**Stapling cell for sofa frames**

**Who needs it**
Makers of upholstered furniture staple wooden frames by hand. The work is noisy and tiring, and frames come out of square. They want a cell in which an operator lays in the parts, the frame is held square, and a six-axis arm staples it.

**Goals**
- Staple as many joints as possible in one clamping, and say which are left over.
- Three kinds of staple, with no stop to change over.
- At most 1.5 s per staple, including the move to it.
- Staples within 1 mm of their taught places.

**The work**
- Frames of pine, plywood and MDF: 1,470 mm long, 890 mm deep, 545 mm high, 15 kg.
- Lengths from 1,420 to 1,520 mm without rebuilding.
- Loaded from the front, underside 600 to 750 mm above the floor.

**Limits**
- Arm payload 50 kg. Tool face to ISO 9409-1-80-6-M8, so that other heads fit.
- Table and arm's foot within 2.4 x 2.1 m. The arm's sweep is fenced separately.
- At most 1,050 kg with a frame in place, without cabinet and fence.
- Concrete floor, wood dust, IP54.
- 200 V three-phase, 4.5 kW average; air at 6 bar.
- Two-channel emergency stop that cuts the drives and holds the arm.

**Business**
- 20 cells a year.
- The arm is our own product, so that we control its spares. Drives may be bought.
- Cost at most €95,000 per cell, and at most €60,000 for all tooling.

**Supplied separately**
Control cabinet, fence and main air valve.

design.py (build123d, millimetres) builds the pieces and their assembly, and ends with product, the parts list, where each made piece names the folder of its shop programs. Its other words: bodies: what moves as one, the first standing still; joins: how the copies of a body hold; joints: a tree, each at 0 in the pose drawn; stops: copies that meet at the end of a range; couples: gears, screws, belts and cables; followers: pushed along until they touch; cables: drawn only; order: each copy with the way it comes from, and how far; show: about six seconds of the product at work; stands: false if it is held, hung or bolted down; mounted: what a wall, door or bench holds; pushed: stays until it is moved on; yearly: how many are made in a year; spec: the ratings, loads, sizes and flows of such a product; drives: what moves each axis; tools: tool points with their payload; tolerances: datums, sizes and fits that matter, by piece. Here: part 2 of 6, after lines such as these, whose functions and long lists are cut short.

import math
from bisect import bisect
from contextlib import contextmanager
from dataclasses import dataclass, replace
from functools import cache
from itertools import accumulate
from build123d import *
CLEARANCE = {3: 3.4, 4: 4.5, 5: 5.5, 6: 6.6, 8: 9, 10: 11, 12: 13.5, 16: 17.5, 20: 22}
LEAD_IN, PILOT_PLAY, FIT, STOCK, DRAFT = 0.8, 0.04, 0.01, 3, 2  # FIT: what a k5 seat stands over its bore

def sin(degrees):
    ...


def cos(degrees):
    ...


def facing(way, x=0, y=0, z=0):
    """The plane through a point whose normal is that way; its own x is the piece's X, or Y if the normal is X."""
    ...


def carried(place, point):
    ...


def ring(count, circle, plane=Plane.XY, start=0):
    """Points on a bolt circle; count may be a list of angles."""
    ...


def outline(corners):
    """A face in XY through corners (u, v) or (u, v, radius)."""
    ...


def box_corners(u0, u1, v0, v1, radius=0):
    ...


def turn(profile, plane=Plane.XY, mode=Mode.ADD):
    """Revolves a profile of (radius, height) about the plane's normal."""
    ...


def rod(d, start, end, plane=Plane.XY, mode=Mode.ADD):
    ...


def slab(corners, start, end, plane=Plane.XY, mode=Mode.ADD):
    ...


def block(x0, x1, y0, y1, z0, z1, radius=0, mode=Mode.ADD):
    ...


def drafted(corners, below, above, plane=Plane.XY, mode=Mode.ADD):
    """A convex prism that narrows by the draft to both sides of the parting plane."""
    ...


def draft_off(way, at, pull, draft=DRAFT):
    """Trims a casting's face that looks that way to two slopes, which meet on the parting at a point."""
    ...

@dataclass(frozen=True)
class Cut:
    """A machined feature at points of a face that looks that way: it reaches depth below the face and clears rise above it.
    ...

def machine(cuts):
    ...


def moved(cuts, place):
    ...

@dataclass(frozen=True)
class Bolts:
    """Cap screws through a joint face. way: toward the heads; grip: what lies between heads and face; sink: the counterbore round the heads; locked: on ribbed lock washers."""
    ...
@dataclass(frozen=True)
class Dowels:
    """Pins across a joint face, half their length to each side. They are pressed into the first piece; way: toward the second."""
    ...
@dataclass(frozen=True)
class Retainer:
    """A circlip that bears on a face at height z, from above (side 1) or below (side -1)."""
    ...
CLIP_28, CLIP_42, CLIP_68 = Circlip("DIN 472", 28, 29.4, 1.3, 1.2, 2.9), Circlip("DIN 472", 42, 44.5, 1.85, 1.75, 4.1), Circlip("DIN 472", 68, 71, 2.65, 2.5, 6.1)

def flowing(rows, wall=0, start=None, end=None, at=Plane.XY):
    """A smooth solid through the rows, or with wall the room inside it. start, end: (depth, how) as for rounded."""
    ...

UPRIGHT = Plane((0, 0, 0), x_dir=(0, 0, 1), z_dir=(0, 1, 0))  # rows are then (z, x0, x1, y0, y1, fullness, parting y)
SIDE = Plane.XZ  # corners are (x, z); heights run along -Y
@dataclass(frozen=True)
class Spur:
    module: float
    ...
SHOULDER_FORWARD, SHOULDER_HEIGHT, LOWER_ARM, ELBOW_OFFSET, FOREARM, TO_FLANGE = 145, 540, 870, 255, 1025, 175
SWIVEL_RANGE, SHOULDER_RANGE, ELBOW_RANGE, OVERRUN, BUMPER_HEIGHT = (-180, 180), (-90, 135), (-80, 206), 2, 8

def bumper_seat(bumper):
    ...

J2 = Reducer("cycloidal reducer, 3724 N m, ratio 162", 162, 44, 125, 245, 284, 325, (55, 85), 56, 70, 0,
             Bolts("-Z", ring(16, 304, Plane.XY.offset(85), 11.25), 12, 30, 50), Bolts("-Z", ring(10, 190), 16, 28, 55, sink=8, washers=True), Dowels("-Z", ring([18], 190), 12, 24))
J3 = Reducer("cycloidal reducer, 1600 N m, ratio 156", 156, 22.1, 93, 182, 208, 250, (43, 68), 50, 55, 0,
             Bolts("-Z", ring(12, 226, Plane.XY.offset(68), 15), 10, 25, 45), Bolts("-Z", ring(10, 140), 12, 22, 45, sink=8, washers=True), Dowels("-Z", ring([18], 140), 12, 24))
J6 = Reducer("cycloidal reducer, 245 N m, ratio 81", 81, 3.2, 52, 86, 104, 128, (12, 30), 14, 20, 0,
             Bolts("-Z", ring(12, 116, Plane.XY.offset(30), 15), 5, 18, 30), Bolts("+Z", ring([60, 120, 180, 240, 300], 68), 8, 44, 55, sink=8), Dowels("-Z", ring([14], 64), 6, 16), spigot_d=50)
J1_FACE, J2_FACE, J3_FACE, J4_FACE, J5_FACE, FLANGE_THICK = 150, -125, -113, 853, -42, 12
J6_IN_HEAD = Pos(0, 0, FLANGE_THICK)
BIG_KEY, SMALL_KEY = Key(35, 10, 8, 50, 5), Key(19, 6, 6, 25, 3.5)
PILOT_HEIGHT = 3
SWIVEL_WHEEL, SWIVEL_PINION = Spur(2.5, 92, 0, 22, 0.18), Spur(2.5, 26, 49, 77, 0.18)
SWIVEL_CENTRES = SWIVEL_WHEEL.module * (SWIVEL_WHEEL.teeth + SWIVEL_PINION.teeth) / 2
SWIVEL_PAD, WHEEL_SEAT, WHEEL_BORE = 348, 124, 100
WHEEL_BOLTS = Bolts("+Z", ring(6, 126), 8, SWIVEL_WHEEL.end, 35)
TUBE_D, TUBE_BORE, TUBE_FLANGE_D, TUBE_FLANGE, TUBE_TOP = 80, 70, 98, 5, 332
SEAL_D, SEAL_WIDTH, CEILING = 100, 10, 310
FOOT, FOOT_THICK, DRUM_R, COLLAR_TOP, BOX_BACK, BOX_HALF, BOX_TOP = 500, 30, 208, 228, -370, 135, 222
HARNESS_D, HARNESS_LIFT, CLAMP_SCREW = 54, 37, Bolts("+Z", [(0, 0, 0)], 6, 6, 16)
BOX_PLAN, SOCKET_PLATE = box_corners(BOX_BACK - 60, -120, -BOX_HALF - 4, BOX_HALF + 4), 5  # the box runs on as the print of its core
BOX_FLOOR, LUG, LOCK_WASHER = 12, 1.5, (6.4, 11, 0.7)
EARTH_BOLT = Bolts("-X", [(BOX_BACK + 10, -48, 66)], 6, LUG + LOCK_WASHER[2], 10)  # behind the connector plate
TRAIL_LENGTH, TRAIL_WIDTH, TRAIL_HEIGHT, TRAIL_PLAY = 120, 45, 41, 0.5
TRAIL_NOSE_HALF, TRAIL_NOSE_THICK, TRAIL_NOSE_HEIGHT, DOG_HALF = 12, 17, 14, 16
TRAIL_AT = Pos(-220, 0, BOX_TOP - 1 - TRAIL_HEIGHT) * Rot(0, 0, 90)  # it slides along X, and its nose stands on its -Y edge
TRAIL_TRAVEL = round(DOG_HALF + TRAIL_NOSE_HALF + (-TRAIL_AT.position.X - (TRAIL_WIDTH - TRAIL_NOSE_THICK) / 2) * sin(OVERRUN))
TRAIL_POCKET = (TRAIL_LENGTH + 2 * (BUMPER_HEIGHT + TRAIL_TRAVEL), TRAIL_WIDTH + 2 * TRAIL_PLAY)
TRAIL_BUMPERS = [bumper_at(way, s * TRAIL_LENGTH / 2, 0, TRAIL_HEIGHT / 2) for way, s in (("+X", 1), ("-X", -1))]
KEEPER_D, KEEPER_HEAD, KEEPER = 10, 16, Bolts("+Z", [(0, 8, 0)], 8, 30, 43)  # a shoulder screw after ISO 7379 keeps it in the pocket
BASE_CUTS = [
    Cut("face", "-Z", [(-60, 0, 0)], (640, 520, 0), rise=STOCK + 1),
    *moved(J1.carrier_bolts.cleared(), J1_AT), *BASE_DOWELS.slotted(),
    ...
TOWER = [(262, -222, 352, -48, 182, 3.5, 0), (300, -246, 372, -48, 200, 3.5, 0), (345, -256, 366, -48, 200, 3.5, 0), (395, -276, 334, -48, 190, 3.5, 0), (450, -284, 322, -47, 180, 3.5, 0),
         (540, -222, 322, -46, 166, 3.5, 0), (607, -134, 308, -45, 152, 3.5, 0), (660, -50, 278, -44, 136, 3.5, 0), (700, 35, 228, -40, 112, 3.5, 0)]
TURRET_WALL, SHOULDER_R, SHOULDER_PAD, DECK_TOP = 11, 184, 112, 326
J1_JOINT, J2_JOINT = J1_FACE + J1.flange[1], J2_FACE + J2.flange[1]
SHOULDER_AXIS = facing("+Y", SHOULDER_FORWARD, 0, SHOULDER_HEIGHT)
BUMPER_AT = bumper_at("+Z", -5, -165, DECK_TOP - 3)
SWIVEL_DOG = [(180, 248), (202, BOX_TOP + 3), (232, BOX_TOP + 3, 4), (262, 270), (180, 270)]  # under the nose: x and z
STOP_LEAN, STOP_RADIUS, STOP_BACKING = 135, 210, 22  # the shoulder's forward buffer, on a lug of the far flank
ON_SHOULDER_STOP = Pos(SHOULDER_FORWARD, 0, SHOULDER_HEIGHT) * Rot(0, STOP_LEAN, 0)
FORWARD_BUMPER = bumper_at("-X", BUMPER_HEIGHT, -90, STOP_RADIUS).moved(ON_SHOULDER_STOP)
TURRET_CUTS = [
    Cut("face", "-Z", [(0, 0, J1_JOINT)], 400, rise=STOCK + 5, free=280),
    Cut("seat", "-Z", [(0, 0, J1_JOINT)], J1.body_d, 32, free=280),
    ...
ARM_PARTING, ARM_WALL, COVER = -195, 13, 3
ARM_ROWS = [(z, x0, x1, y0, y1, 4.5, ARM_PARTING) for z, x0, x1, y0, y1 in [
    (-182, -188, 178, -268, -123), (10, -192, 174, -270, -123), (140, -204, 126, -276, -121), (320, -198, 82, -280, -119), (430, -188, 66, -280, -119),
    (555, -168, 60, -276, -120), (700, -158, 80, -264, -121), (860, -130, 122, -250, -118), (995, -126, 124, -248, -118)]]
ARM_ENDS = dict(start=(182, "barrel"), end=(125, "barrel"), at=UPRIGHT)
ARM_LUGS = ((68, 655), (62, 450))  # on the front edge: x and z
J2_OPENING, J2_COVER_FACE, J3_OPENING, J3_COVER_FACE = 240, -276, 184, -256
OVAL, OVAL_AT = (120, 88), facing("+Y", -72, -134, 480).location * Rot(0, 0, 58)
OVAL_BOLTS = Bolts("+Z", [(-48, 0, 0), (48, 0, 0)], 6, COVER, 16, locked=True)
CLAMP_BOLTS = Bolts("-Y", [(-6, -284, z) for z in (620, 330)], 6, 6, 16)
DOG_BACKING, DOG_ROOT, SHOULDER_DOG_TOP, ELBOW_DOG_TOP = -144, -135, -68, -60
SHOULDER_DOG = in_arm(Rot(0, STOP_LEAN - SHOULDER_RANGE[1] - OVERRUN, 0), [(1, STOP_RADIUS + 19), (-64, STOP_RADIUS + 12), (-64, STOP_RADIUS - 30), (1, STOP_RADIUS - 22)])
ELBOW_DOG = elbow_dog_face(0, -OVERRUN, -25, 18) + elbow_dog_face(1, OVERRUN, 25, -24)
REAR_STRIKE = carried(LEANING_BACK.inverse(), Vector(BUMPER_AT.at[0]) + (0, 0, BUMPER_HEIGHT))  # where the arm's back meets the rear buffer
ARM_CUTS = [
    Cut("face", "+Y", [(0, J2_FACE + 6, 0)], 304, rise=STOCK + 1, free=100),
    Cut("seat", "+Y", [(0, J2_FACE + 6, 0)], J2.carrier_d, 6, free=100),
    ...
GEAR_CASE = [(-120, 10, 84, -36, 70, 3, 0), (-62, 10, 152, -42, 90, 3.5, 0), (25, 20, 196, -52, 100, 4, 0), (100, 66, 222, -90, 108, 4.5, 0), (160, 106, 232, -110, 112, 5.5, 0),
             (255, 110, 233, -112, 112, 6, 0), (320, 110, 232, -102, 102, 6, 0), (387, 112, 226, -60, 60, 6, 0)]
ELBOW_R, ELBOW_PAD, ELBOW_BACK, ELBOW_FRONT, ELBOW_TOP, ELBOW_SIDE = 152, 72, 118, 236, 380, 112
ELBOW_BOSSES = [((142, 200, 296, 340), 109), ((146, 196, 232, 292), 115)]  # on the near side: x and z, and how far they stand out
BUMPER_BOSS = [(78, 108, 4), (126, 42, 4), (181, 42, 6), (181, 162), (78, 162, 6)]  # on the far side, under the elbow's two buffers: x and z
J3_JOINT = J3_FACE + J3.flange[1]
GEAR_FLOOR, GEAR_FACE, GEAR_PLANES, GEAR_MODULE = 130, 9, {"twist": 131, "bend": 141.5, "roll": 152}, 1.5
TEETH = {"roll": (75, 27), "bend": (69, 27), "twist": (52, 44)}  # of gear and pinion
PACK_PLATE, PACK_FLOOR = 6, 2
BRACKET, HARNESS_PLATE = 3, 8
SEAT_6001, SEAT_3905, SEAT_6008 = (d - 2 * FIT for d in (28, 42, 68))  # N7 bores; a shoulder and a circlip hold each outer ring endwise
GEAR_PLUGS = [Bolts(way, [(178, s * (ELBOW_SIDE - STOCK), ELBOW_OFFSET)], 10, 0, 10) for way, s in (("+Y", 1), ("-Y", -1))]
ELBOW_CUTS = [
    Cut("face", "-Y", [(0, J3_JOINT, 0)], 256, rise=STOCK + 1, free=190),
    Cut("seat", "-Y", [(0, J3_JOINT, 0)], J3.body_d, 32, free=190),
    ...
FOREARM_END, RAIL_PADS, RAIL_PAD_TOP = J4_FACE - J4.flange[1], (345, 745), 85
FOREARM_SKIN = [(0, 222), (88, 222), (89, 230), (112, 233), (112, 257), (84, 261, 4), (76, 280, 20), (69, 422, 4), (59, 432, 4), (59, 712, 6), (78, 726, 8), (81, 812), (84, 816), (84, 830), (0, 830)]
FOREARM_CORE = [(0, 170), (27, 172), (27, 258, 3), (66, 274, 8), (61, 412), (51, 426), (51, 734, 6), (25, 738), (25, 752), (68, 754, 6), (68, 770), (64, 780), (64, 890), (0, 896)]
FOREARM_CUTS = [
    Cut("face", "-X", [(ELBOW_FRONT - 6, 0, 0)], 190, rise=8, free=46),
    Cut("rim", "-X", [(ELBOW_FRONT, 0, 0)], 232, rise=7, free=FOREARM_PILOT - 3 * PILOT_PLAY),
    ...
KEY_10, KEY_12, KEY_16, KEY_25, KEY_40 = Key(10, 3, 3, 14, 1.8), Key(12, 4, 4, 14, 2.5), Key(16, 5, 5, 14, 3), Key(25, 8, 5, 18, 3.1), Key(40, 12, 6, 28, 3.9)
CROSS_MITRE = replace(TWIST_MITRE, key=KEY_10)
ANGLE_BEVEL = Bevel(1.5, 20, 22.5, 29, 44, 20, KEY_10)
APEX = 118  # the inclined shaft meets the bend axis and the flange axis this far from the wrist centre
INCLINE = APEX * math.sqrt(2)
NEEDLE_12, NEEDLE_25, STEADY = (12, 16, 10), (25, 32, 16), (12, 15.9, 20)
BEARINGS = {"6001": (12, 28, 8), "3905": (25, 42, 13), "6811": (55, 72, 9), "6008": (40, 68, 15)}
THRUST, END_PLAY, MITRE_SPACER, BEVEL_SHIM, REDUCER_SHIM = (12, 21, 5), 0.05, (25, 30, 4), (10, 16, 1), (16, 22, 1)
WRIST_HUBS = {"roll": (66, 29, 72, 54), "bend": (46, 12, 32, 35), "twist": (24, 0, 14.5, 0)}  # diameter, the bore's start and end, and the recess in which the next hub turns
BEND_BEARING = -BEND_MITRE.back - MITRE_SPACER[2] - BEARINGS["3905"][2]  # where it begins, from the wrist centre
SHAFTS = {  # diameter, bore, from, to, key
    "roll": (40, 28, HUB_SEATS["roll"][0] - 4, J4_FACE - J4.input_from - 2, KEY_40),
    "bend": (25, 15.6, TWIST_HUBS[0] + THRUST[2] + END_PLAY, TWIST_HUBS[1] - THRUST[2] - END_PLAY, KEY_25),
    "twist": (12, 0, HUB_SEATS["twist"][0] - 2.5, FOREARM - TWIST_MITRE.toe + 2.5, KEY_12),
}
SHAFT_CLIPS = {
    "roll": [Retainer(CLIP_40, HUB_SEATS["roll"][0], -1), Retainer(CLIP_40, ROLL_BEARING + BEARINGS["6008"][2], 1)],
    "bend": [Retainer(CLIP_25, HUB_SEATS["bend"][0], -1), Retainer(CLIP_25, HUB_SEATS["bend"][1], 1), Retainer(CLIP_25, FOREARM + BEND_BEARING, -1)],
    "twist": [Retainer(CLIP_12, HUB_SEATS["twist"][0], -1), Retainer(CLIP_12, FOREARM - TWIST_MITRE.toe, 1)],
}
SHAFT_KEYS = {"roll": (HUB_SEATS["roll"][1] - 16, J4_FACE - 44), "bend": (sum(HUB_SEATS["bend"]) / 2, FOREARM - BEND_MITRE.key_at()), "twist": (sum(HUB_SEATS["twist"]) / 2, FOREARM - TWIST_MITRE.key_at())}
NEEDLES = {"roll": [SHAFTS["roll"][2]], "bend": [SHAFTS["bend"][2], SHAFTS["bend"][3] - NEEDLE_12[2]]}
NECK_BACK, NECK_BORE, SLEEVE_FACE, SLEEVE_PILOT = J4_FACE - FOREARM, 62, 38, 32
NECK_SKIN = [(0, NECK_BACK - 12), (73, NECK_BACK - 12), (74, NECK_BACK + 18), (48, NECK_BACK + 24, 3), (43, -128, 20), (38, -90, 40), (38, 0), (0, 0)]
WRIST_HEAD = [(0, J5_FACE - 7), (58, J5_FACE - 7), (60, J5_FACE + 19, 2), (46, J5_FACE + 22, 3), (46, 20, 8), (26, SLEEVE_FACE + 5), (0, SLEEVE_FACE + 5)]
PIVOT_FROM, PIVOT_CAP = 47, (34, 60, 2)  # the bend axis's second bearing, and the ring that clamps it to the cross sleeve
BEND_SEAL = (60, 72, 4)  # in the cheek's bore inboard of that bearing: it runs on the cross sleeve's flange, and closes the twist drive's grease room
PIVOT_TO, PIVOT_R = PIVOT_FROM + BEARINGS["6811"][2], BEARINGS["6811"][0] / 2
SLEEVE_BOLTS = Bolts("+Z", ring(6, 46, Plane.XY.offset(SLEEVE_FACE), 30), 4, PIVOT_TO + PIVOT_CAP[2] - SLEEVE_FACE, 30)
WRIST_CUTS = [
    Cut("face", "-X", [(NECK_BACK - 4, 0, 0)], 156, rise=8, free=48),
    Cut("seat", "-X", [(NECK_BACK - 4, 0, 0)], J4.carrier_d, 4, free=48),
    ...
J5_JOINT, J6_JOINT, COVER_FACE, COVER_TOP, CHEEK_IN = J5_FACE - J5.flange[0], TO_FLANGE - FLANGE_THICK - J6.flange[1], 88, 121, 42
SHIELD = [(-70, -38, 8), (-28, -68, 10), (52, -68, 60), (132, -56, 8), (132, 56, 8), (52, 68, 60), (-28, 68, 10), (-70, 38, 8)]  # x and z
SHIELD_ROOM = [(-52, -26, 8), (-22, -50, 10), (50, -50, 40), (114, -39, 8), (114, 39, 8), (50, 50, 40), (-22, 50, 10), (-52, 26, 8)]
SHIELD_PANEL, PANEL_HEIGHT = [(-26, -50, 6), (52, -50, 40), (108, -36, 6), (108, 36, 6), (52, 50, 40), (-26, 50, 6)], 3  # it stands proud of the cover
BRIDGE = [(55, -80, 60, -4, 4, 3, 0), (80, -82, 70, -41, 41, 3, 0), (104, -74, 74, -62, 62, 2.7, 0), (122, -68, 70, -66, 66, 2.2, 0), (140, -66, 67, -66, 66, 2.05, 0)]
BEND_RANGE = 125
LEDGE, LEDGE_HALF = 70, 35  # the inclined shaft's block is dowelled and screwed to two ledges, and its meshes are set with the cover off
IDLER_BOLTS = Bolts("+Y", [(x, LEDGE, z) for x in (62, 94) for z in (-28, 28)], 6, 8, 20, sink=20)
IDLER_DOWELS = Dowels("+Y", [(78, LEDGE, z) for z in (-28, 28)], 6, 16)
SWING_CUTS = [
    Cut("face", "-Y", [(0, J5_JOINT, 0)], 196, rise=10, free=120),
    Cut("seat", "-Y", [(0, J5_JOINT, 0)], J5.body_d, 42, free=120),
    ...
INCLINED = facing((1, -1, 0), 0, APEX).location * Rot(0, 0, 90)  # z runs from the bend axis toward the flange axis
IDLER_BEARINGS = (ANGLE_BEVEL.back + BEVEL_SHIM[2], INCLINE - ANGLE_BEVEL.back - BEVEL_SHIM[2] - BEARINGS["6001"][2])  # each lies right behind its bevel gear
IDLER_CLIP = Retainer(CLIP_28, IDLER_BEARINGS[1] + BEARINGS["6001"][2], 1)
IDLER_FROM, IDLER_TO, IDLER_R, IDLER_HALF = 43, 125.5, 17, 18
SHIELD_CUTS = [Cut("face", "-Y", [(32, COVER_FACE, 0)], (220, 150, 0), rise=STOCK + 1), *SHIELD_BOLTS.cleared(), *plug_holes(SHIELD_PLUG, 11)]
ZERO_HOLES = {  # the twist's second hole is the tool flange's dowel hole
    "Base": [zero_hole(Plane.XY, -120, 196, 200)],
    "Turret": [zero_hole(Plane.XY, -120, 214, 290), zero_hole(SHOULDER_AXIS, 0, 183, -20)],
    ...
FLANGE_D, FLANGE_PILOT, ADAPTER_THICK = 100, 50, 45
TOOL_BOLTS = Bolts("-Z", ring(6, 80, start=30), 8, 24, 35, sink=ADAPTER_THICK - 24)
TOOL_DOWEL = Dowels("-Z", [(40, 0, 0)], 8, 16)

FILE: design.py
# ---- Turned pieces: half sections of (radius, z)
TUBE_RIM = TUBE_FLANGE_D / 2 + 0.04, TUBE_FLANGE - 0.1  # pressed into the base, and clear of the reducer that is bolted over it
HARNESS_TUBE = [(TUBE_BORE / 2, 2), (TUBE_BORE / 2 + 2, 0), (TUBE_RIM[0], 0), TUBE_RIM, (TUBE_D / 2, TUBE_RIM[1]), (TUBE_D / 2, TUBE_TOP - J1_FACE + TUBE_FLANGE - 3),
                (TUBE_D / 2 - 1, TUBE_TOP - J1_FACE + TUBE_FLANGE), (TUBE_BORE / 2, TUBE_TOP - J1_FACE + TUBE_FLANGE)]
NECK_CLIP = Retainer(CLIP_42, BEND_BEARING + BEARINGS["3905"][2], 1)
NECK_END = NECK_CLIP.z + 6
NECK_NEEDLE = NECK_BACK + 1  # a needle bearing in the sleeve's back end shortens the bend shaft's free span, and keeps it from whirling with the twist shaft
NECK_SLEEVE_BORE = 30  # it passes over the bend shaft's circlip
NECK_SLEEVE = [(NEEDLE_25[1] / 2 + 0.5, NECK_BACK), (34.95, NECK_BACK), (34.95, NECK_BACK + 4), (NECK_BORE / 2 - 0.02, NECK_BACK + 4), (NECK_BORE / 2 - 0.02, -114), (26, -108), (26, NECK_END), (21.5, NECK_END),
               (SEAT_3905 / 2, NECK_END - 0.5), (SEAT_3905 / 2, BEND_BEARING), (17, BEND_BEARING), (17, BEND_BEARING - 3), (NECK_SLEEVE_BORE / 2, BEND_BEARING - 3),
               (NECK_SLEEVE_BORE / 2, NECK_NEEDLE + NEEDLE_25[2]), (NEEDLE_25[1] / 2, NECK_NEEDLE + NEEDLE_25[2]), (NEEDLE_25[1] / 2, NECK_BACK + 0.5)]
CROSS_BEARINGS = (CROSS_MITRE.back + BEVEL_SHIM[2], 62)
CROSS_CLIP = Retainer(CLIP_28, CROSS_BEARINGS[1] + BEARINGS["6001"][2], 1)
CROSS_END = APEX - ANGLE_BEVEL.back - BEVEL_SHIM[2]
SEAL_LEAD_IN = [(BEND_SEAL[0] / 2 - 1, SLEEVE_FACE), (BEND_SEAL[0] / 2, SLEEVE_FACE + 2)]  # the bend seal's lip rides up it
CROSS_SLEEVE = [(12, 27), (SLEEVE_PILOT / 2 - 0.5, 27), (SLEEVE_PILOT / 2 - FIT, 27.5), (SLEEVE_PILOT / 2 - FIT, SLEEVE_FACE), *SEAL_LEAD_IN, (BEND_SEAL[0] / 2, PIVOT_FROM),
                (PIVOT_R + FIT / 2, PIVOT_FROM), (PIVOT_R + FIT / 2, PIVOT_TO - 0.5), (PIVOT_R - 0.5, PIVOT_TO),
                (16.5, PIVOT_TO), (16.5, CROSS_END), (14.5, CROSS_END), (SEAT_6001 / 2, CROSS_END - 0.5), (SEAT_6001 / 2, CROSS_BEARINGS[0]), (12, CROSS_BEARINGS[0])]


def stepped(start, end, shoulders, collar):
    """The half section of a 12 shaft with a 10 seat for a gear at each end, and a collar between its bearings."""
    seat, journal = 5 + FIT / 2, 6 + FIT / 2
    return [(0, start), (4.5, start), (seat, start + 0.5), (seat, shoulders[0]), (journal, shoulders[0]), (journal, collar[0]), (7.5, collar[0]),
            (7.5, collar[1]), (journal, collar[1]), (journal, shoulders[1]), (seat, shoulders[1]), (seat, end - 0.5), (4.5, end), (0, end)]


def shaft_section(d, bore, start, end, seats=(), needle=()):
    """seats: where a needle bearing's seat begins, at either end."""
    r, inside = d / 2, [(bore / 2, end), (bore / 2, start)]
    for z in seats:
        _, outside, width = needle
        if z == start:
            inside[-1:] = [(bore / 2, z + width), (outside / 2, z + width), (outside / 2, start)]
        else:
            inside[:1] = [(outside / 2, end), (outside / 2, z), (bore / 2, z)]
    return [(r - 0.5, start), (r, start + 0.5), (r, end - 0.5), (r - 0.5, end), *inside]


CROSS_SHAFT = stepped(CROSS_MITRE.toe, APEX - ANGLE_BEVEL.toe, (CROSS_BEARINGS[0], CROSS_END), (CROSS_BEARINGS[0] + BEARINGS["6001"][2], CROSS_BEARINGS[1]))
INCLINED_SHAFT = stepped(ANGLE_BEVEL.toe, INCLINE - ANGLE_BEVEL.toe, (IDLER_BEARINGS[0], IDLER_CLIP.z), (IDLER_BEARINGS[0] + BEARINGS["6001"][2], IDLER_BEARINGS[1]))
LONG_SHAFTS = {
    "roll": shaft_section(SHAFTS["roll"][0] + FIT, *SHAFTS["roll"][1:4], NEEDLES["roll"], NEEDLE_25),  # ground to k5
    "bend": shaft_section(*SHAFTS["bend"][:4], NEEDLES["bend"], NEEDLE_12),
    "twist": shaft_section(*SHAFTS["twist"][:4]),
}
BEND_COVER = [(0, 26), (0, 23), (50, 23), (68.5, 9), (68.5, 0), (94, 0), (95, 1), (95, 7), (94, 8), (71.5, 8), (71.5, 11), (52, 26)]  # z = 0 on the reducer's flange
TOOL_FLANGE = [(FLANGE_PILOT / 2 + 0.5, 0), (FLANGE_D / 2 - 1, 0), (FLANGE_D / 2, 1), (FLANGE_D / 2, FLANGE_THICK), (FLANGE_PILOT / 2 + 0.5, FLANGE_THICK), (FLANGE_PILOT / 2, FLANGE_THICK - 0.5), (FLANGE_PILOT / 2, 0.5)]
ADAPTER = [(15, -ADAPTER_THICK), (82, -ADAPTER_THICK), (82, -20), (80, -18), (74, -18), (74, -2), (72, 0), (FLANGE_PILOT / 2 - 0.02, 0), (FLANGE_PILOT / 2 - 0.02, 4), (FLANGE_PILOT / 2 - 1, 5), (15, 5)]
WRIST_GEARS = {axis: Spur(GEAR_MODULE, teeth, 0, GEAR_FACE) for axis, (teeth, _) in TEETH.items()}
SWIVEL_HUB, PINION_HUB = 52, 36
WRIST_PINIONS = {axis: Spur(GEAR_MODULE, TEETH[axis][1], x - ELBOW_BACK - 0.5, x - ELBOW_BACK + GEAR_FACE + 0.5) for axis, x in GEAR_PLANES.items()}


def gear_blank(spur, bore, hub_d=0, hub_end=0):
    """The half section of a spur gear whose hub runs to hub_end, above or below the teeth."""
    r, tip, hub = bore / 2, spur.tip(), hub_d / 2
    low, high = min(spur.start, hub_end) if hub else spur.start, max(spur.end, hub_end)
    below = [(hub, low), (hub, spur.start)] if low < spur.start else []
    above = [(hub, spur.end), (hub, high)] if high > spur.end else []
    return [(r + 0.5, low), *below, (tip, spur.start), (tip, spur.end), *above, (r + 0.5, high), (r, high - 0.5), (r, low + 0.5)]


def dished_blank(spur, bore, hub_d, start, end, recess):
    """The half section of a spur gear whose bore runs from start to end, in a hub that stands out above the teeth."""
    r, back = bore / 2, [(recess / 2, start), (recess / 2, spur.start)] if recess else []
    return [(r + 0.5, start), *back, (spur.tip(), spur.start), (spur.tip(), spur.end), (hub_d / 2, spur.end), (hub_d / 2, end), (r + 0.5, end), (r, end - 0.5), (r, start + 0.5)]


GEARS = {  # teeth, half section, key
    "swivel wheel": (SWIVEL_WHEEL, gear_blank(SWIVEL_WHEEL, WHEEL_BORE), None),
    "swivel pinion": (SWIVEL_PINION, gear_blank(SWIVEL_PINION, BIG_KEY.d, SWIVEL_HUB, 10), BIG_KEY),
    **{f"{axis} gear": (spur, dished_blank(spur, SHAFTS[axis][0] + 3 * FIT, *WRIST_HUBS[axis]), SHAFTS[axis][4]) for axis, spur in WRIST_GEARS.items()},  # F7 bores
    **{f"{axis} pinion": (spur, gear_blank(spur, SMALL_KEY.d, PINION_HUB, PILOT_HEIGHT + 0.5), SMALL_KEY) for axis, spur in WRIST_PINIONS.items()},
}
SET_SCREW = 8  # its length
SET_SCREWS = {  # a quarter turn from the key: thread, the hub's diameter, height
    "swivel pinion": (8, SWIVEL_HUB, 30), **{f"{axis} pinion": (5, PINION_HUB, 8) for axis in SHAFTS},
}


def gear_cuts(name):
    if name not in SET_SCREWS:
        return WHEEL_BOLTS.cleared() if name == "swivel wheel" else []
    size, hub, z = SET_SCREWS[name]
    return [Cut("tap", "+Y", [(0, hub / 2, z)], size, (hub - GEARS[name][2].d) / 2 + 1, through=True)]


CROSS_KEYS = (CROSS_MITRE.key_at(), APEX - ANGLE_BEVEL.key_at())
INCLINED_KEYS = (ANGLE_BEVEL.key_at(), INCLINE - ANGLE_BEVEL.key_at())
SLEEVE_HOLES = replace(SLEEVE_BOLTS, grip=PIVOT_TO - SLEEVE_FACE).cleared()
IDLER_BORE = moved([Cut("seat", "+Z", [(0, 0, IDLER_TO)], SEAT_6001, IDLER_TO - IDLER_BEARINGS[0]), Cut("drill", "+Z", [(0, 0, IDLER_TO)], 24, IDLER_TO - IDLER_FROM, through=True), IDLER_CLIP.groove()], INCLINED)
IDLER_FLANKS = [Cut("face", way, [(62, LEDGE - 30, s * IDLER_HALF)], (120, 60, 8), rise=LEDGE_HALF - IDLER_HALF) for way, s in (("+Z", 1), ("-Z", -1))]
IDLER_HOLES = [*IDLER_BOLTS.cleared(), IDLER_DOWELS.second(through=20)]  # the dowel holes go through, and are reamed with the swing body's
IDLER_SLOPES = [(p.X, p.Y) for p in (carried(INCLINED, q) for q in ((-IDLER_R, 0, IDLER_FROM), (IDLER_R, 0, IDLER_FROM), (IDLER_R, 0, IDLER_TO), (-20, 0, IDLER_TO)))]
IDLER_OUTLINE = [*IDLER_SLOPES, (IDLER_SLOPES[-1][0], LEDGE + IDLER_BOLTS.grip + 2)]
FLANGE_CUTS = [*moved(J6.carrier_bolts.tapped(through=FLANGE_THICK), J6_IN_HEAD), *J6.dowels.slotted(J6_IN_HEAD), *TOOL_BOLTS.tapped(through=FLANGE_THICK),
               TOOL_DOWEL.first(through=FLANGE_THICK)]
J6_APEX, END_WASHER = TO_FLANGE - FLANGE_THICK - APEX, (4.3, 14, 2)  # the last bevel gear slides on over its key; a screw and washer clamp it against its shoulder
END_GAP = 0.3  # the shaft ends this far short of the washer
END_BOLT = Bolts("+Z", [(0, 0, J6_APEX + ANGLE_BEVEL.back)], 4, END_WASHER[2], 12)

# ================================================================ The forearm package

PACK_BOX, PACK_WALL, PACK_LID = (135, 300, -106, 288, ELBOW_TOP + PACK_PLATE, 478), 2, 14
PACK_OUTLINE = [(-75, -40, 10), (110, -40), (130, -106, 6), (304, -106, 6), (304, 288, 6), (130, 288, 6), (70, 150, 20), (20, 150, 10), (-75, 40, 10)]
LID_BOLTS = Bolts("+Z", [(x, y, PACK_BOX[5]) for x in (PACK_BOX[0] + 9, PACK_BOX[1] - 9) for y in (PACK_BOX[2] + 9, PACK_BOX[3] - 9)], 4, 10, 20, sink=PACK_LID - 10)
CONDUIT_D, HOSE_D, CONDUIT_LIFT, CONDUIT_CLAMP_AT = 34, 28, 41, Pos(-50, 4, ELBOW_TOP + PACK_PLATE) * Rot(0, 0, 90)
GLANDS = {"conduit": ("-X", (PACK_BOX[0], 35, 450), CONDUIT_D), "user": ("-X", (PACK_BOX[0], 180, 446), 14), "air": ("-X", (PACK_BOX[0], 125, 430), 20), "hose": ("+X", (PACK_BOX[1], -54, 420), HOSE_D)}
TUBE_WAY, GROMMET = (62, 118), 42  # where three air tubes pass down through the box plate
POST_SCREW = replace(CLAMP_SCREW, length=CLAMP_SCREW.grip + PACK_PLATE)
RAIL_FROM, RAIL_TO, RAIL_WEB, RAIL_TOP, RAIL_BEND = 308, 768, 60, 160, 3
REGULATORS = [facing("-Y", x, RAIL_WEB, 138).location for x in (392, 512, 632)]
REGULATOR_BOLTS = Bolts("-Z", [(-20, 0, 0), (20, 0, 0)], 5, BRACKET, 12)
HOSE_CLAMP_AT = Pos(700, -24, RAIL_PAD_TOP + BRACKET) * Rot(0, 0, -130)
BRACKET_OUTLINE = [(166, 112, 6), (166, 174, 6), (84, 176, 6), (58, 152, 10), (-70, 186), (-120, 236, 20), (-172, 232, 24), (-186, 178, 24), (-100, 150), (60, 104, 20), (84, 98, 10), (128, 104)]  # x and z
ELBOW_SOCKET = facing("+Y", 88, ELBOW_SIDE + HARNESS_PLATE, 138).location
SPARE_OUTLET = Bolts("+Y", [(124, ELBOW_SIDE + HARNESS_PLATE, 148)], 10, 0, 7)
HARNESS_END = Plane((-162, ELBOW_SIDE, 194), x_dir=(cos(20), 0, sin(20)), z_dir=(0, -1, 0)).location  # the holder of the harness's upper end, on the bracket's far face
END_RING, END_BOLTS = (HARNESS_D / 2 + 17, 0, 112), Bolts("+Z", [(0, -11, 0), (0, 11, 0)], 6, 4, 12, locked=True)

# ================================================================ The stapling head: z = 0 on the tool flange

BEAM_FROM, BEAM_TO, BEAM_HALF, TOP_PLATE, BAR, BAR_HEIGHT, DECK_PLATE, UPRIGHT_X = -340, 85, 65, 12, 15, 50, 15, (-128, -108)
BAR_TOP = -ADAPTER_THICK - TOP_PLATE
HEAD_DECK = BAR_TOP - BAR_HEIGHT - DECK_PLATE
ADAPTER_BOLTS = Bolts("-Z", [(x, y, -ADAPTER_THICK) for x in (-54, 54) for y in (-30, 30)], 10, TOP_PLATE, 30)
BEAM_BOLTS = Bolts("-Z", [(x, s * (BEAM_HALF - BAR / 2 - 1), BAR_TOP) for s in (1, -1) for x in (-320, -230, -70, 65)], 6, BAR_HEIGHT + DECK_PLATE, 75)
UPRIGHT_BOLTS = Bolts("+Z", [(sum(UPRIGHT_X) / 2, y, HEAD_DECK) for y in (-152, -88, 92, 122)], 8, DECK_PLATE, 35)
# Two dowels locate each joint between the adapter and the upright. Their holes pass through the top plate or the deck, and are reamed in both pieces at once, screwed together
ADAPTER_DOWELS = Dowels("-Z", [(x, 0, -ADAPTER_THICK) for x in (-68, 68)], 8, 16)
BAR_DOWELS = [Dowels("-Z", [(x, y, z) for y in (BEAM_BOLTS.at[0][1], BEAM_BOLTS.at[-1][1]) for x in (-275, -35)], 6, 16) for z in (BAR_TOP, BAR_TOP - BAR_HEIGHT)]
UPRIGHT_DOWELS = Dowels("+Z", [(sum(UPRIGHT_X) / 2, y, HEAD_DECK) for y in (-120, 20)], 8, 16)
DECK_OUTLINE = [(BEAM_FROM, -BEAM_HALF), (-160, -BEAM_HALF, 15), (-140, -165, 5), (-100, -165, 5), (-70, -BEAM_HALF, 15), (BEAM_TO, -BEAM_HALF), (BEAM_TO, 112, 8), (-80, 112, 15), (-100, 135, 5), (-140, 135, 5),
                (-160, BEAM_HALF, 15), (BEAM_FROM, BEAM_HALF)]
UPRIGHT_OUTLINE, UPRIGHT_WINDOW = [(-165, HEAD_DECK), (-165, -475, 8), (135, -475, 8), (135, HEAD_DECK)], box_corners(24, 68, -268, -186, 20)  # y and z
STAPLERS = [Pos(UPRIGHT_X[0], y, 0) for y in (-120, -15, 92)]
SLIDE_BODY, SLIDE_TABLE, SLIDE_STROKE, NOSE, NOSE_X = 18, 10, 40, -498, -52
SLIDE_BOLTS = Bolts("+X", [(0, y, z) for y in (-14, 14) for z in (-150, -282)], 6, 13, 25, sink=7)
STAPLER_BOLTS = Bolts("-X", [(-SLIDE_BODY - SLIDE_TABLE, y, z) for y in (-34, 34) for z in (-240, -408)], 6, 6, 14)
VALVES_AT, JUNCTION_AT = facing("+X", UPRIGHT_X[1], 20, -383).location, facing("+X", UPRIGHT_X[1], -62, -352).location
HEAD_CLAMP_AT = Plane((sum(UPRIGHT_X) / 2, UPRIGHT_OUTLINE[-1][0], -200), x_dir=(0, 0, -1), z_dir=(0, 1, 0)).location  # on the upright's far edge
SLIDE_PORTS, STAPLER_PORTS, VALVE_ROWS = (-152, -178), (-290, -340), range(60, -61, -24)
VALVE_BOLTS, JUNCTION_BOLTS = Bolts("+Z", [(0, -82, 0), (0, 82, 0)], 5, 12, 20), Bolts("+Z", [(0, -62, 0), (0, 62, 0)], 5, 4, 12)

# ================================================================ The table: 45 mm slotted profile on a welded stand

GRID, SLOT, LIP, SLOT_DEPTH, CORE_D, SUNK_GRIP = 45, 10.2, 4, 13, 6.8, 29
LEG, LEG_WALL, LEG_X, LEG_Y, PLATE, STAND_TOP, STRETCHER, STRETCHER_Z = 80, 4, 670, 308, 8, 450, 30, 112
FOOT_PLATE, FOOTING, CAP_PLATE, ANCHOR_AT = (-44, 86, -44, 44), 15, (-44, 44, -84, 84), 64
FRONT, BACK, RAIL_HALF, BED = -400, 600, 890, (-1147, 928)
RAIL_Y, CROSS_X = (FRONT + GRID / 2, BACK - GRID / 2), (-RAIL_HALF + GRID / 2, -LEG_X, -122.5, LEG_X, RAIL_HALF - GRID / 2)
FRAME_Z, BED_TOP = STAND_TOP + GRID / 2, STAND_TOP + 2 * GRID
BED_SCREWS, GUIDE, GUIDE_PITCH = (-760, 60, 780), (-1090, 870), 60
CARRIAGE_TOP, SLEDGE_PLATE, MOULD_TOP = BED_TOP + 24, 10, 664
MOULD_MIDDLE, JAW = -145, 696.5  # each side beam lies this far from the mould's middle
SLEDGE, SLEDGE_CARRIAGES = (-166, 186, -22, 80), (-122, 138)
MIDDLE_END, MIDDLE_PANEL = 520, 22
MOULD_FRONT, SOFA_FRONT, SHORT_BAR, POST_Y, POST_TOP, CLAMP_TOP = -372, -380, 126, 422.5, 1160, 1185
SLEDGE_BOLTS = Bolts("-Z", [(0, 44, SLEDGE_PLATE), (0, 68, SLEDGE_PLATE)], 8, SLEDGE_PLATE, 20)
CARRIAGE_BOLTS = Bolts("+Z", [(x, y, 0) for x in (-13, 13) for y in (-13, 13)], 4, SLEDGE_PLATE, 16)
LOCK_BOLTS = Bolts("+Z", [(x, y, 0) for x in (-8.5, 8.5) for y in (-8.5, 8.5)], 4, SLEDGE_PLATE, 16)
LOCK_AT, MANIFOLD_AT, MANIFOLD_PORTS = 76, Pos(125, 58, SLEDGE_PLATE), (-26, -9, 9, 26)
MANIFOLD_BOLTS = Bolts("+Z", [(-46, 0, 0), (46, 0, 0)], 5, 8, 16)
GUSSET = [(22.5, 0), (22.5, -90), (-16, -90), (-96, -38), (-148, -38), (-148, 0)]  # from the top of the beam's end
GUSSET_WINDOW, GUSSET_HOLES = [(-24, -40, 4), (-24, -66, 4), (-66, -40, 4)], [(0, -22.5), (0, -67.5), (-45, -22.5), (-125, -22.5)]
ARM_GUSSET = [(22.5, -90), (-16, -90), (-96, -38), (-148, -38), (-148, 0), (58, 0), (58, 96, 5), (122, 96, 5), (122, 6, 5), (60, -50)]
CLAMP_PLATE = [(-470, 672, 5), (-402, 672), (-386, 640), (-386, 574), (-330, 574), (-330, 662), (-383, 662), (-383, 735, 5), (-470, 735, 5)]  # y and z
CLAMP_STROKE, SPARE_STROKE, FRONT_CLAMP_Z = 15, 3, 702  # a clamp meets the wood with some of its stroke to spare
CYLINDER_BORE, CYLINDER_HALF = 32, 28
CYLINDER_BOLTS = Bolts("+Y", [(x, -22.5, -50) for x in (-21, 21)], 5, 40, 45, sink=5)  # across the body, to both sides of the bore
SIDE_CLAMP_AT = facing("+X", -894 + SPARE_STROKE, MOULD_FRONT + 22.5, 715).location
SIDE_PORTS = (-160, -124)
SIDE_CLAMP_BOLTS = Bolts("-X", [(-22.5, y, -55) for y in (-32, 32)], 6, PLATE, 20)
STOP_Y, STOP_Z, STOP_LEG, BENT = -255, (580, 775), 42, 5
ARM_REACH, ARM_BACK, ARM_HEIGHT = 164, 525, 50
TUBE_HOLDERS = (-315, -122, 40, 176, 776)
ENCLOSURE, ENCLOSURE_GLANDS = (368, 618, -400, -300, 282), (386, 512, 540, 568)
PEDESTAL_FLOOR, PEDESTAL_TOP, PEDESTAL_TUBE, PEDESTAL_ANCHOR = (640, FOOTING), (560, 38), (356, 25), 280
PEDESTAL_RIB = [(0, 0), (180, 0), (180, 20), (20, 240), (0, 240)]  # from the tube toward each anchor

# The sofa frame that is being stapled: corners are (y, z); its staples and glue blocks are left off
SOFA_LEFT, SOFA_RIGHT, SOFA_TOP, SOFA_BACK, BOARD = -864, 574, 821, 510, 16
BACK_EDGE = [(285, SOFA_TOP), (295, 900), (345, 1040), (415, CLAMP_TOP), (SOFA_BACK, CLAMP_TOP), (SOFA_BACK, MOULD_TOP)]
SLATS = {"top": box_corners(415, SOFA_BACK, CLAMP_TOP, 1210), "upper": [(338, 1026), (366, 1026), (378, 1052), (350, 1052)], "lower": [(292, 892), (312, 892), (334, 955), (314, 955)]}
SEAT_RAILS = {"front": (SOFA_FRONT + BOARD, 818), "back": (240, 805)}  # y of the front face, z of the top
CLEAT = (30, 45)  # blocks under the seat rails' ends, on the side panels
CLIP_X = [-760 + 152 * k for k in range(9)]


# ================================================================ Castings of the arm: skin, less cores, less what is machined

def casting(skin, core, cuts):
    with BuildPart() as piece:
        add(skin)
        add(core, mode=Mode.SUBTRACT)
        machine(cuts)
    return piece.part


def plug_boss(plug):
    """Taken out of a core, it leaves a wall as thick as the plug's thread is long."""
    turn([(0, -plug.length), (9, -plug.length), (11, 0), (0, 0)], facing(plug.way, *plug.at[0]), Mode.SUBTRACT)


@cache
def base_skin():
    floor = Plane.XY.offset(-STOCK)
    with BuildPart() as skin:
        drafted(box_corners(-FOOT / 2, FOOT / 2, -FOOT / 2, FOOT / 2, 45), 0, FOOT_THICK + STOCK, floor)
        turn([(0, 0), (DRUM_R + 8, 0), (DRUM_R + 8, FOOT_THICK), (DRUM_R, FOOT_THICK + 8, 10), (DRUM_R - 4, 138, 8), (198, 150, 8), (195, COLLAR_TOP, 4), (0, COLLAR_TOP)])
        drafted(BOX_PLAN, 0, BOX_TOP + STOCK, floor)
        turn([(0, J1_FACE + 8 + STOCK), (177, J1_FACE + 8 + STOCK, 8), (180, COLLAR_TOP + 1), (0, COLLAR_TOP + 1)], mode=Mode.SUBTRACT)
        length, width = (size / 2 - STOCK for size in TRAIL_POCKET)
        drafted(box_corners(-length, length, -width, width, 6), TRAIL_HEIGHT + 1 - STOCK, 0, Plane(TRAIL_AT).offset(TRAIL_HEIGHT + 1), Mode.SUBTRACT)
    return skin.part


@cache
def base_core():
    floor = Plane.XY.offset(-STOCK)
    with BuildPart() as core:
        drafted(BOX_PLAN, 0, BOX_TOP + STOCK, floor)
        block(BOX_BACK - STOCK, 0, -200, 200, -50, 300, mode=Mode.SUBTRACT)
        drafted(box_corners(BOX_BACK + 22, -205, -BOX_HALF + 10, BOX_HALF - 10, 12), 0, BOX_TOP - 12 - BOX_FLOOR, Plane.XY.offset(BOX_FLOOR))
        turn([(0, -43), (193, -43), (195, -STOCK), (190, J1_FACE - 26, 14), (37, J1_FACE - 26), (35, 200), (0, 200)])
        drafted(box_corners(-240, -150, -80, 80, 10), 0, 95, Plane.XY.offset(BOX_FLOOR))  # the harness's way from the box into the drum
        block(BOX_BACK - 30, BOX_BACK + 40, -98, 98, 49, 187)
        x, y, z = EARTH_BOLT.at[0]
        slab(box_corners(y - 10, y + 10, z - 30, z + 10, 9), x - STOCK, x + 18, Plane.YZ, Mode.SUBTRACT)  # the earth screw's boss
        slab(box_corners(-BOX_HALF, BOX_HALF, -TRAIL_WIDTH, TRAIL_WIDTH / 2 + 10, 8), -9, TRAIL_HEIGHT, Plane(TRAIL_AT), Mode.SUBTRACT)  # the walls of the trailing stop's pocket
        rod(24, -22, 0, Plane(TRAIL_AT * Pos(KEEPER.at[0])), Mode.SUBTRACT)
    return core.part


@cache
def make_base():
    return casting(base_skin(), base_core(), BASE_CUTS + ZERO_HOLES["Base"])


def turret_deck():
    with BuildPart() as deck:
        turn([(0, J1_JOINT - 8), (191, J1_JOINT - 8), (194, 250), (214, 258, 8), (214, DECK_TOP - 4, 14), (180, DECK_TOP + 8), (0, DECK_TOP + 8)])
        draft_off("-Z", (0, 0, J1_JOINT - 5.8), "+Y", 1.1)
        draft_off("+Z", (0, 0, DECK_TOP + 4), "+Y", 1.5)
    return deck.part


@cache
def turret_skin():
    with BuildPart() as skin:
        add(flowing(TOWER, start=(22, "flat"), at=UPRIGHT))
        draft_off("-Z", (0, 0, TOWER[0][0] + 2), "+Y")
        add(turret_deck())
        turn([(0, J2_JOINT - STOCK), (SHOULDER_R - 2, J2_JOINT - STOCK, 3), (SHOULDER_R, 0), (SHOULDER_R - 6, 150, 22), (0, 150)], SHOULDER_AXIS)
        drafted(box_corners(-247, -40, 285, SWIVEL_PAD + 12, 12), 100, 100, SIDE)
        drafted(SWIVEL_DOG, DOG_HALF, DOG_HALF, SIDE)
        for front, back, outer, height in ((-22, 76, 40, 58), (2, 60, 29, 115)):  # the forward buffer's lug on its plinth
            drafted(box_corners(front, back, STOP_RADIUS - 24, STOP_RADIUS + outer, 8), 0, height, Plane(ON_SHOULDER_STOP * SIDE.location))
        turn([(0, SHOULDER_PAD + STOCK), (136, SHOULDER_PAD + STOCK, 8), (146, 210), (0, 210)], SHOULDER_AXIS, Mode.SUBTRACT)
    return skin.part

@cache
def turret_core():
    with BuildPart() as core:
        add(flowing(TOWER, TURRET_WALL, start=(22, "flat"), at=UPRIGHT))
        draft_off("-Z", (0, 0, TOWER[0][0] + 2 + TURRET_WALL), "+Y")
        block(-400, -33, -200, 116, 250, 800, 10, Mode.SUBTRACT)  # walls round the motor bay
        rod(424, 200, DECK_TOP, mode=Mode.SUBTRACT)
        backing = J2_JOINT + TURRET_WALL  # a whole wall stays behind the shoulder reducer's face
        turn([(0, -60), (210, -60), (192, backing), (172, backing), (172, 8), (150, 20), (150, 80), (158, 100), (160, 220), (0, 220)], SHOULDER_AXIS, Mode.SUBTRACT)
        slab(box_corners(-50, 84, STOP_RADIUS - 70, STOP_RADIUS + 45, 20), STOP_BACKING, 60, Plane(ON_SHOULDER_STOP * SIDE.location), Mode.SUBTRACT)  # the wall behind the forward buffer's lug
        drafted(box_corners(-345, -43, SWIVEL_PAD + STOCK, 735, 10), 104, 104, SIDE)  # the bay of the J1 motor
        slab(box_corners(-30, 28, 344, 402, 18), 20, 110, SIDE)  # the harness's window
        rod(40, 160, 240, facing("+Y", 64, 0, 362))  # the way of the shoulder motor's cables
        turn([(0, 150), (146, 176), (146, 266), (190, 266, 8), (190, CEILING, 8), (42, CEILING), (42, 345), (0, 345)])
        rod(28, CEILING - 8, DECK_TOP, facing("+Z", *BUMPER_AT.at[0][:2]), Mode.SUBTRACT)  # keeps the bumper's thread out of the grease room
        rod(106, CEILING - 10, SWIVEL_PAD + 20, facing("+Z", -SWIVEL_CENTRES))
        turn([(0, -100), (135, -100), (138, J2_JOINT), (138, SHOULDER_PAD - 30, 14), (53, SHOULDER_PAD - 30), (53, SHOULDER_PAD), (51, 160), (0, 160)], SHOULDER_AXIS)
    return core.part


@cache
def make_turret():
    return casting(turret_skin(), turret_core(), TURRET_CUTS + bumper_seat(FORWARD_BUMPER) + ZERO_HOLES["Turret"])


@cache
def lower_arm_skin():
    shoulder, elbow = facing("+Y"), facing("+Y", z=LOWER_ARM)
    with BuildPart() as skin:
        add(flowing(ARM_ROWS, **ARM_ENDS))
        turn([(0, J2_COVER_FACE - STOCK), (144, J2_COVER_FACE - STOCK), (149, ARM_PARTING), (145, J2_FACE + 6 + STOCK), (0, J2_FACE + 6 + STOCK)], shoulder)
        turn([(0, J3_COVER_FACE - STOCK), (116, J3_COVER_FACE - STOCK), (119, ARM_PARTING), (108, J3_FACE + 5 + STOCK), (0, J3_FACE + 5 + STOCK)], elbow)
        for x, y, z in CLAMP_BOLTS.at:
            turn([(0, y - STOCK), (19, y - STOCK, 2), (24, -240), (0, -240)], facing("+Y", x, 0, z))
        for x, z in ARM_LUGS:
            drafted(box_corners(x - 12, x + 16, z - 16, z + 16, 6), 30, 30, facing("-Y", 0, ARM_PARTING))
        for corners, top in ((SHOULDER_DOG, SHOULDER_DOG_TOP), (ELBOW_DOG, ELBOW_DOG_TOP)):
            drafted(corners, top - DOG_ROOT, 0, SIDE.offset(-DOG_ROOT))
        scoop = [(facing("-Y", -66, y, 535) * outline(box_corners(-half, half, -half - 62, half + 62, half - 1))).outer_wire() for y, half in ((-131, 56), (-112, 88))]
        add(Solid.make_loft(scoop, ruled=True), mode=Mode.SUBTRACT)
    return skin.part


@cache
def lower_arm_core():
    shoulder, elbow = facing("+Y"), facing("+Y", z=LOWER_ARM)
    with BuildPart() as core:
        add(flowing(ARM_ROWS, ARM_WALL, **ARM_ENDS))
        for axis, face, seat, wall, cover, opening in ((shoulder, J2_FACE, J2.carrier_d, 31, J2_COVER_FACE, J2_OPENING), (elbow, J3_FACE, J3.carrier_d, 25, J3_COVER_FACE, J3_OPENING)):
            turn([(0, face - wall), (seat / 2 - 6, face - wall), (seat / 2 + 20, face + 10), (0, face + 10)], axis, Mode.SUBTRACT)
            turn([(0, cover - 5), (opening / 2 + 32, cover - 5), (opening / 2 + 21, cover + 22), (0, cover + 22)], axis, Mode.SUBTRACT)
            turn([(0, cover - 45), (opening / 2 - 2, cover - 45), (opening / 2, cover - STOCK), (opening / 2, cover + 40), (seat / 4.4, cover + 40), (seat / 4.4, face), (seat / 4.4 - 2, face + 45), (0, face + 45)], axis)
        slab(box_corners(-142, 10, 398, 672, 70), 100, 140, SIDE, Mode.SUBTRACT)  # the wall behind the scoop
        for corners in (box_corners(-110, 50, 110, 258, 40), box_corners(-50, 100, 660, 784, 30)):
            slab(corners, 100, -DOG_BACKING, SIDE, Mode.SUBTRACT)  # the wall behind each dog
        x, y, z = REAR_STRIKE
        slab(box_corners(x - 30, x + 2 * ARM_WALL + 2, z - 52, z + 52, 14), 100, 65 - y, SIDE, Mode.SUBTRACT)  # the wall that comes down on the rear buffer
        for point in moved(OVAL_BOLTS.tapped(), OVAL_AT)[0].at:
            rod(24, -156, -130, facing("+Y", point.X, 0, point.Z), Mode.SUBTRACT)
        for x, y, z in CLAMP_BOLTS.at:
            rod(30, y, y + 26, facing("+Y", x, 0, z), Mode.SUBTRACT)
        turn([(0, -36), (31, -36), (31, 0), (29, 45), (0, 45)], Plane(OVAL_AT))
    return core.part


@cache
def make_lower_arm():
    return casting(lower_arm_skin(), lower_arm_core(), ARM_CUTS + ZERO_HOLES["Lower arm"])


@cache
def elbow_housing_skin():
    with BuildPart() as skin:
        add(flowing(GEAR_CASE, at=UPRIGHT))
        turn([(0, J3_JOINT - STOCK), (ELBOW_R - 3, J3_JOINT - STOCK, 14), (ELBOW_R, 0), (ELBOW_R - 4, 102, 6), (0, 102)], facing("+Y"))
        turn([(0, 186), (100, 188), (113, 206, 10), (113, ELBOW_FRONT + STOCK), (0, ELBOW_FRONT + STOCK + 11)], facing("+X", z=ELBOW_OFFSET))
        draft_off("+Z", (170, 0, ELBOW_TOP + STOCK + 2), "+Y")
        drafted(box_corners(124, 176, 106, 180, 14), ELBOW_SIDE + STOCK, 0, SIDE)
        for corners, height in ELBOW_BOSSES:
            drafted(box_corners(*corners, 10), height, 0, SIDE)
        drafted(BUMPER_BOSS, 0, 109, SIDE)
        turn([(0, ELBOW_PAD + STOCK), (134, ELBOW_PAD + STOCK, 5), (138, 130), (0, 130)], facing("+Y"), Mode.SUBTRACT)
        turn([(0, J3_JOINT - STOCK), (138, J3_JOINT - STOCK), (142, -130), (0, -130)], facing("+Y"), Mode.SUBTRACT)
    return skin.part


@cache
def elbow_housing_core():
    with BuildPart() as core:
        turn([(0, -100), (98, -100), (100, J3_JOINT), (100, -16), (136, -10, 8), (136, ELBOW_PAD - 28, 12), (53, ELBOW_PAD - 28), (53, ELBOW_PAD), (51, 120), (0, 120)], facing("+Y"))
        turn([(0, GEAR_FLOOR + 2), (102, GEAR_FLOOR + 2, 8), (102, 204, 4), (94, 212, 4), (81, 212), (81, 300), (0, 308)], facing("+X", z=ELBOW_OFFSET))
        slab([(146, 200), (146, 74, 8), (184, 56, 10), (206, 128, 20), (206, 200)], -78, 52, SIDE)  # the hollow of the neck
        for plug in GEAR_PLUGS:
            plug_boss(plug)
    return core.part


@cache
def make_elbow_housing():
    return casting(elbow_housing_skin(), elbow_housing_core(), ELBOW_CUTS + ZERO_HOLES["Elbow housing"])


@cache
def forearm_skin():
    with BuildPart() as skin:
        turn(FOREARM_SKIN, facing("+X"))
        draft_off("-X", (ELBOW_FRONT - 11.6, 0, 0), "+Y")
        draft_off("+X", (FOREARM_END + 5.6, 0, 0), "+Y")
        for x in RAIL_PADS:
            drafted(box_corners(x - 21, x + 21, 50, RAIL_PAD_TOP + STOCK, 4), 16, 16, SIDE)
    return skin.part


@cache
def forearm_core():
    with BuildPart() as core:
        turn(FOREARM_CORE, facing("+X"))
    return core.part


@cache
def make_forearm():
    return casting(forearm_skin(), forearm_core(), FOREARM_CUTS + ZERO_HOLES["Forearm"])


@cache
def wrist_housing_skin():
    with BuildPart() as skin:
        turn(WRIST_HEAD, facing("+Y"))
        draft_off("-Y", (0, J5_FACE - 5, 0), "+Z")
        draft_off("+Y", (0, SLEEVE_FACE + 4, 0), "+Z")
        turn(NECK_SKIN, facing("+X"))
        draft_off("-X", (NECK_BACK - 9.5, 0, 0), "+Z")
    return skin.part


@cache
def wrist_housing_core():
    with BuildPart() as core:
        turn([(0, NECK_BACK - 54), (28, NECK_BACK - 49), (28, -112), (31.6, -106), (31.6, -8), (0, -8)], facing("+X"))
        turn([(0, -89), (28, -84), (28, -22), (36, -16, 3), (36, 14, 6), (26, 23), (13.5, 23), (13.5, 75), (0, 78)], facing("+Y"))
    return core.part


@cache
def make_wrist_housing():
    return casting(wrist_housing_skin(), wrist_housing_core(), WRIST_CUTS + ZERO_HOLES["Wrist housing"])


def drafted_cheek():
    with BuildPart() as cheek:
        slab([(x + 8 * (x > 100) - 2 * (x < -60), z, r) for x, z, r in SHIELD], -COVER_FACE - 8, -CHEEK_IN + 2, SIDE)
        for way, at in (("-X", (SHIELD[0][0] - 1, 0, 0)), ("-Y", (0, CHEEK_IN - 1, 0)), ("+Y", (0, COVER_FACE + STOCK + 2.5, 0))):
            draft_off(way, at, "+Z")
    return cheek.part


@cache
def swing_body_skin():
    with BuildPart() as skin:
        add(flowing(BRIDGE))
        turn([(0, J5_JOINT - 8), (87, J5_JOINT - 8), (88, -54, 4), (60, -46), (0, -46)], facing("+Y"))
        draft_off("-Y", (0, J5_JOINT - 5.7, 0), "+Z")
        add(drafted_cheek())
        drafted([(32, 50), (64, 17), (100, 17), (100, 50)], 26, 26)  # the wall round the inclined shaft's block
        for side in (1, -1):  # room for the neck at both ends of the bend
            rod(81, 0, 200, facing((-cos(BEND_RANGE), 0, side * sin(BEND_RANGE))), Mode.SUBTRACT)
        draft_off("+X", (J6_JOINT + STOCK + 2.5, 0, 0), "+Z")
    return skin.part


@cache
def swing_body_core():
    with BuildPart() as core:
        slab(SHIELD_ROOM, -COVER_FACE - 40, -56, SIDE)
        for way, at in (("-X", (SHIELD_ROOM[0][0] + 0.2, 0, 0)), ("+X", (SHIELD_ROOM[3][0] - 0.2, 0, 0)), ("+Y", (0, COVER_FACE + 38, 0))):
            draft_off(way, at, "+Z")
        for s in (1, -1):  # the ledges
            slab(box_corners(52, 120, 50, LEDGE + STOCK), *sorted((s * (IDLER_HALF + 2.5), s * 60)), mode=Mode.SUBTRACT)
        rod(80, 50, PIVOT_TO + 1 + STOCK, facing("+Y"), Mode.SUBTRACT)  # the boss round the bend axis's second bearing
        turn([(0, 65), (8, 65), (14, 70), (21, 80), (46, 104), (48, 110), (48, 180), (0, 188)], facing("+X"))
        slab([(29, 62), (77, 14), (108, 14), (108, 62)], -IDLER_HALF - 2.5, IDLER_HALF + 2.5)
        rod(65, 30, 65, facing("+Y"))
        turn([(0, -139), (64, -128), (64, -22), (0, -12)], facing("+Y"))
    return core.part


@cache
def make_swing_body():
    return casting(swing_body_skin(), swing_body_core(), SWING_CUTS + ZERO_HOLES["Swing body"])


@cache
def shield_cover_skin():
    rim = facing("-Y", 0, COVER_FACE - STOCK)
    with BuildPart() as skin:
        for corners, top in ((SHIELD, COVER_TOP - PANEL_HEIGHT), (SHIELD_PANEL, COVER_TOP)):
            with BuildPart():
                drafted(corners, top - COVER_FACE + STOCK, 0, rim)
                slab([(-80, top - 21), (SHIELD_PANEL[0][0], top), (40, top), (140, top - 9), (140, 130), (-80, 130)], -80, 80, mode=Mode.SUBTRACT)
    return skin.part


@cache
def shield_cover_core():
    with BuildPart() as core:
        drafted(box_corners(-24, 92, -46, 46, 14), 24, 25, facing("-Y", 0, COVER_FACE - STOCK))
        fillet(core.edges().group_by(Axis.Y)[-1], 4)
    return core.part


@cache
def make_shield_cover():
    return casting(shield_cover_skin(), shield_cover_core(), SHIELD_CUTS)


# ================================================================ Gears, shafts, sleeves and covers of the arm

def turned(profile, cuts=()):
    with BuildPart() as piece:
        turn(profile)
        machine(cuts)
    return piece.part


def plate(corners, start, end, plane=Plane.XY, cuts=(), windows=()):
    with BuildPart() as piece:
        slab(corners, start, end, plane)
        for window in windows:
            slab(window, start, end, plane, Mode.SUBTRACT)
        machine(cuts)
    return piece.part


def holes(way, points, d, depth):
    return Cut("drill", way, points, d, depth, through=True)


def gear(name):
    spur, profile, key = GEARS[name]
    with BuildPart() as piece:
        turn(profile)
        spur.cut_teeth()
        if key:
            key.keyway(-1, 100)
        machine(gear_cuts(name))
    return piece.part


def make_swivel_wheel():
    return gear("swivel wheel")


def make_swivel_pinion():
    return gear("swivel pinion")


def make_roll_gear():
    return gear("roll gear")


def make_bend_gear():
    return gear("bend gear")


def make_twist_gear():
    return gear("twist gear")


def make_roll_pinion():
    return gear("roll pinion")


def make_bend_pinion():
    return gear("bend pinion")


def make_twist_pinion():
    return gear("twist pinion")


def long_shaft(axis):
    return turned(LONG_SHAFTS[axis], [SHAFTS[axis][4].seat(*SHAFT_KEYS[axis]), *(retainer.groove() for retainer in SHAFT_CLIPS[axis])])


def make_roll_shaft():
    return long_shaft("roll")


def make_bend_shaft():
    return long_shaft("bend")


def make_twist_shaft():
    return long_shaft("twist")


def make_cross_shaft():
    return turned(CROSS_SHAFT, [KEY_10.seat(*CROSS_KEYS)])


def make_inclined_shaft():
    return turned(INCLINED_SHAFT, [KEY_10.seat(*INCLINED_KEYS)])


def trail_top(x, y, length, width):
    return Cut("face", "+Z", [(x, y, TRAIL_HEIGHT)], (length, width, 8), rise=TRAIL_NOSE_HEIGHT)


def trail_slot(d, way, z, depth):
    return Cut("slot", way, [(*KEEPER.at[0][:2], z)], (2 * (TRAIL_TRAVEL + BUMPER_HEIGHT / 2) + d + 1, d + 1, (d + 1) / 2), depth)


KEEPER_LEDGE = KEEPER.grip - TRAIL_PLAY
TRAIL_CUTS = [*(trail_top(s * (TRAIL_NOSE_HALF + 30), 0, 60, 60) for s in (1, -1)), trail_top(0, TRAIL_NOSE_THICK - TRAIL_WIDTH / 2 + 18, 48, 36),
              trail_slot(KEEPER_HEAD, "+Z", TRAIL_HEIGHT, TRAIL_HEIGHT - KEEPER_LEDGE), trail_slot(KEEPER_D, "-Z", 0, KEEPER.grip)]
TRAIL_TAPS = [cut for bumper in TRAIL_BUMPERS for cut in bumper.tapped()]


def trailing_stop_bar(cuts=()):
    return plate(box_corners(-TRAIL_LENGTH / 2, TRAIL_LENGTH / 2, -TRAIL_WIDTH / 2, TRAIL_WIDTH / 2), 0, TRAIL_HEIGHT + TRAIL_NOSE_HEIGHT, cuts=cuts)


def make_trailing_stop():
    return trailing_stop_bar(TRAIL_CUTS + TRAIL_TAPS)


def make_harness_tube():
    return turned(HARNESS_TUBE)


def make_neck_sleeve():
    return turned(NECK_SLEEVE, [NECK_CLIP.groove()])


def make_cross_sleeve():
    return turned(CROSS_SLEEVE, [CROSS_CLIP.groove(), *SLEEVE_HOLES])


def make_pivot_cap():
    bore, outside, thick = PIVOT_CAP
    return turned(box_corners(bore / 2, outside / 2, PIVOT_TO, PIVOT_TO + thick), SLEEVE_BOLTS.cleared())


BEND_COVER_CUTS = [holes("+Z", ring(12, 154, Plane.XY.offset(8), 15), CLEARANCE[6], 8)]


def make_bend_cover():
    return turned(BEND_COVER, BEND_COVER_CUTS)


def make_tool_flange():
    return turned(TOOL_FLANGE, FLANGE_CUTS)


def make_idler_block():
    return plate(IDLER_OUTLINE, -LEDGE_HALF, LEDGE_HALF, cuts=[*IDLER_FLANKS, *IDLER_HOLES, *IDLER_BORE])


def disc_cover(bolts, opening):
    with BuildPart() as piece:
        rod(opening + 44, 0, COVER)
        machine([holes("+Z", ring(len(bolts.at), opening + 24, Plane.XY.offset(COVER)), CLEARANCE[bolts.size], COVER)])
    return piece.part
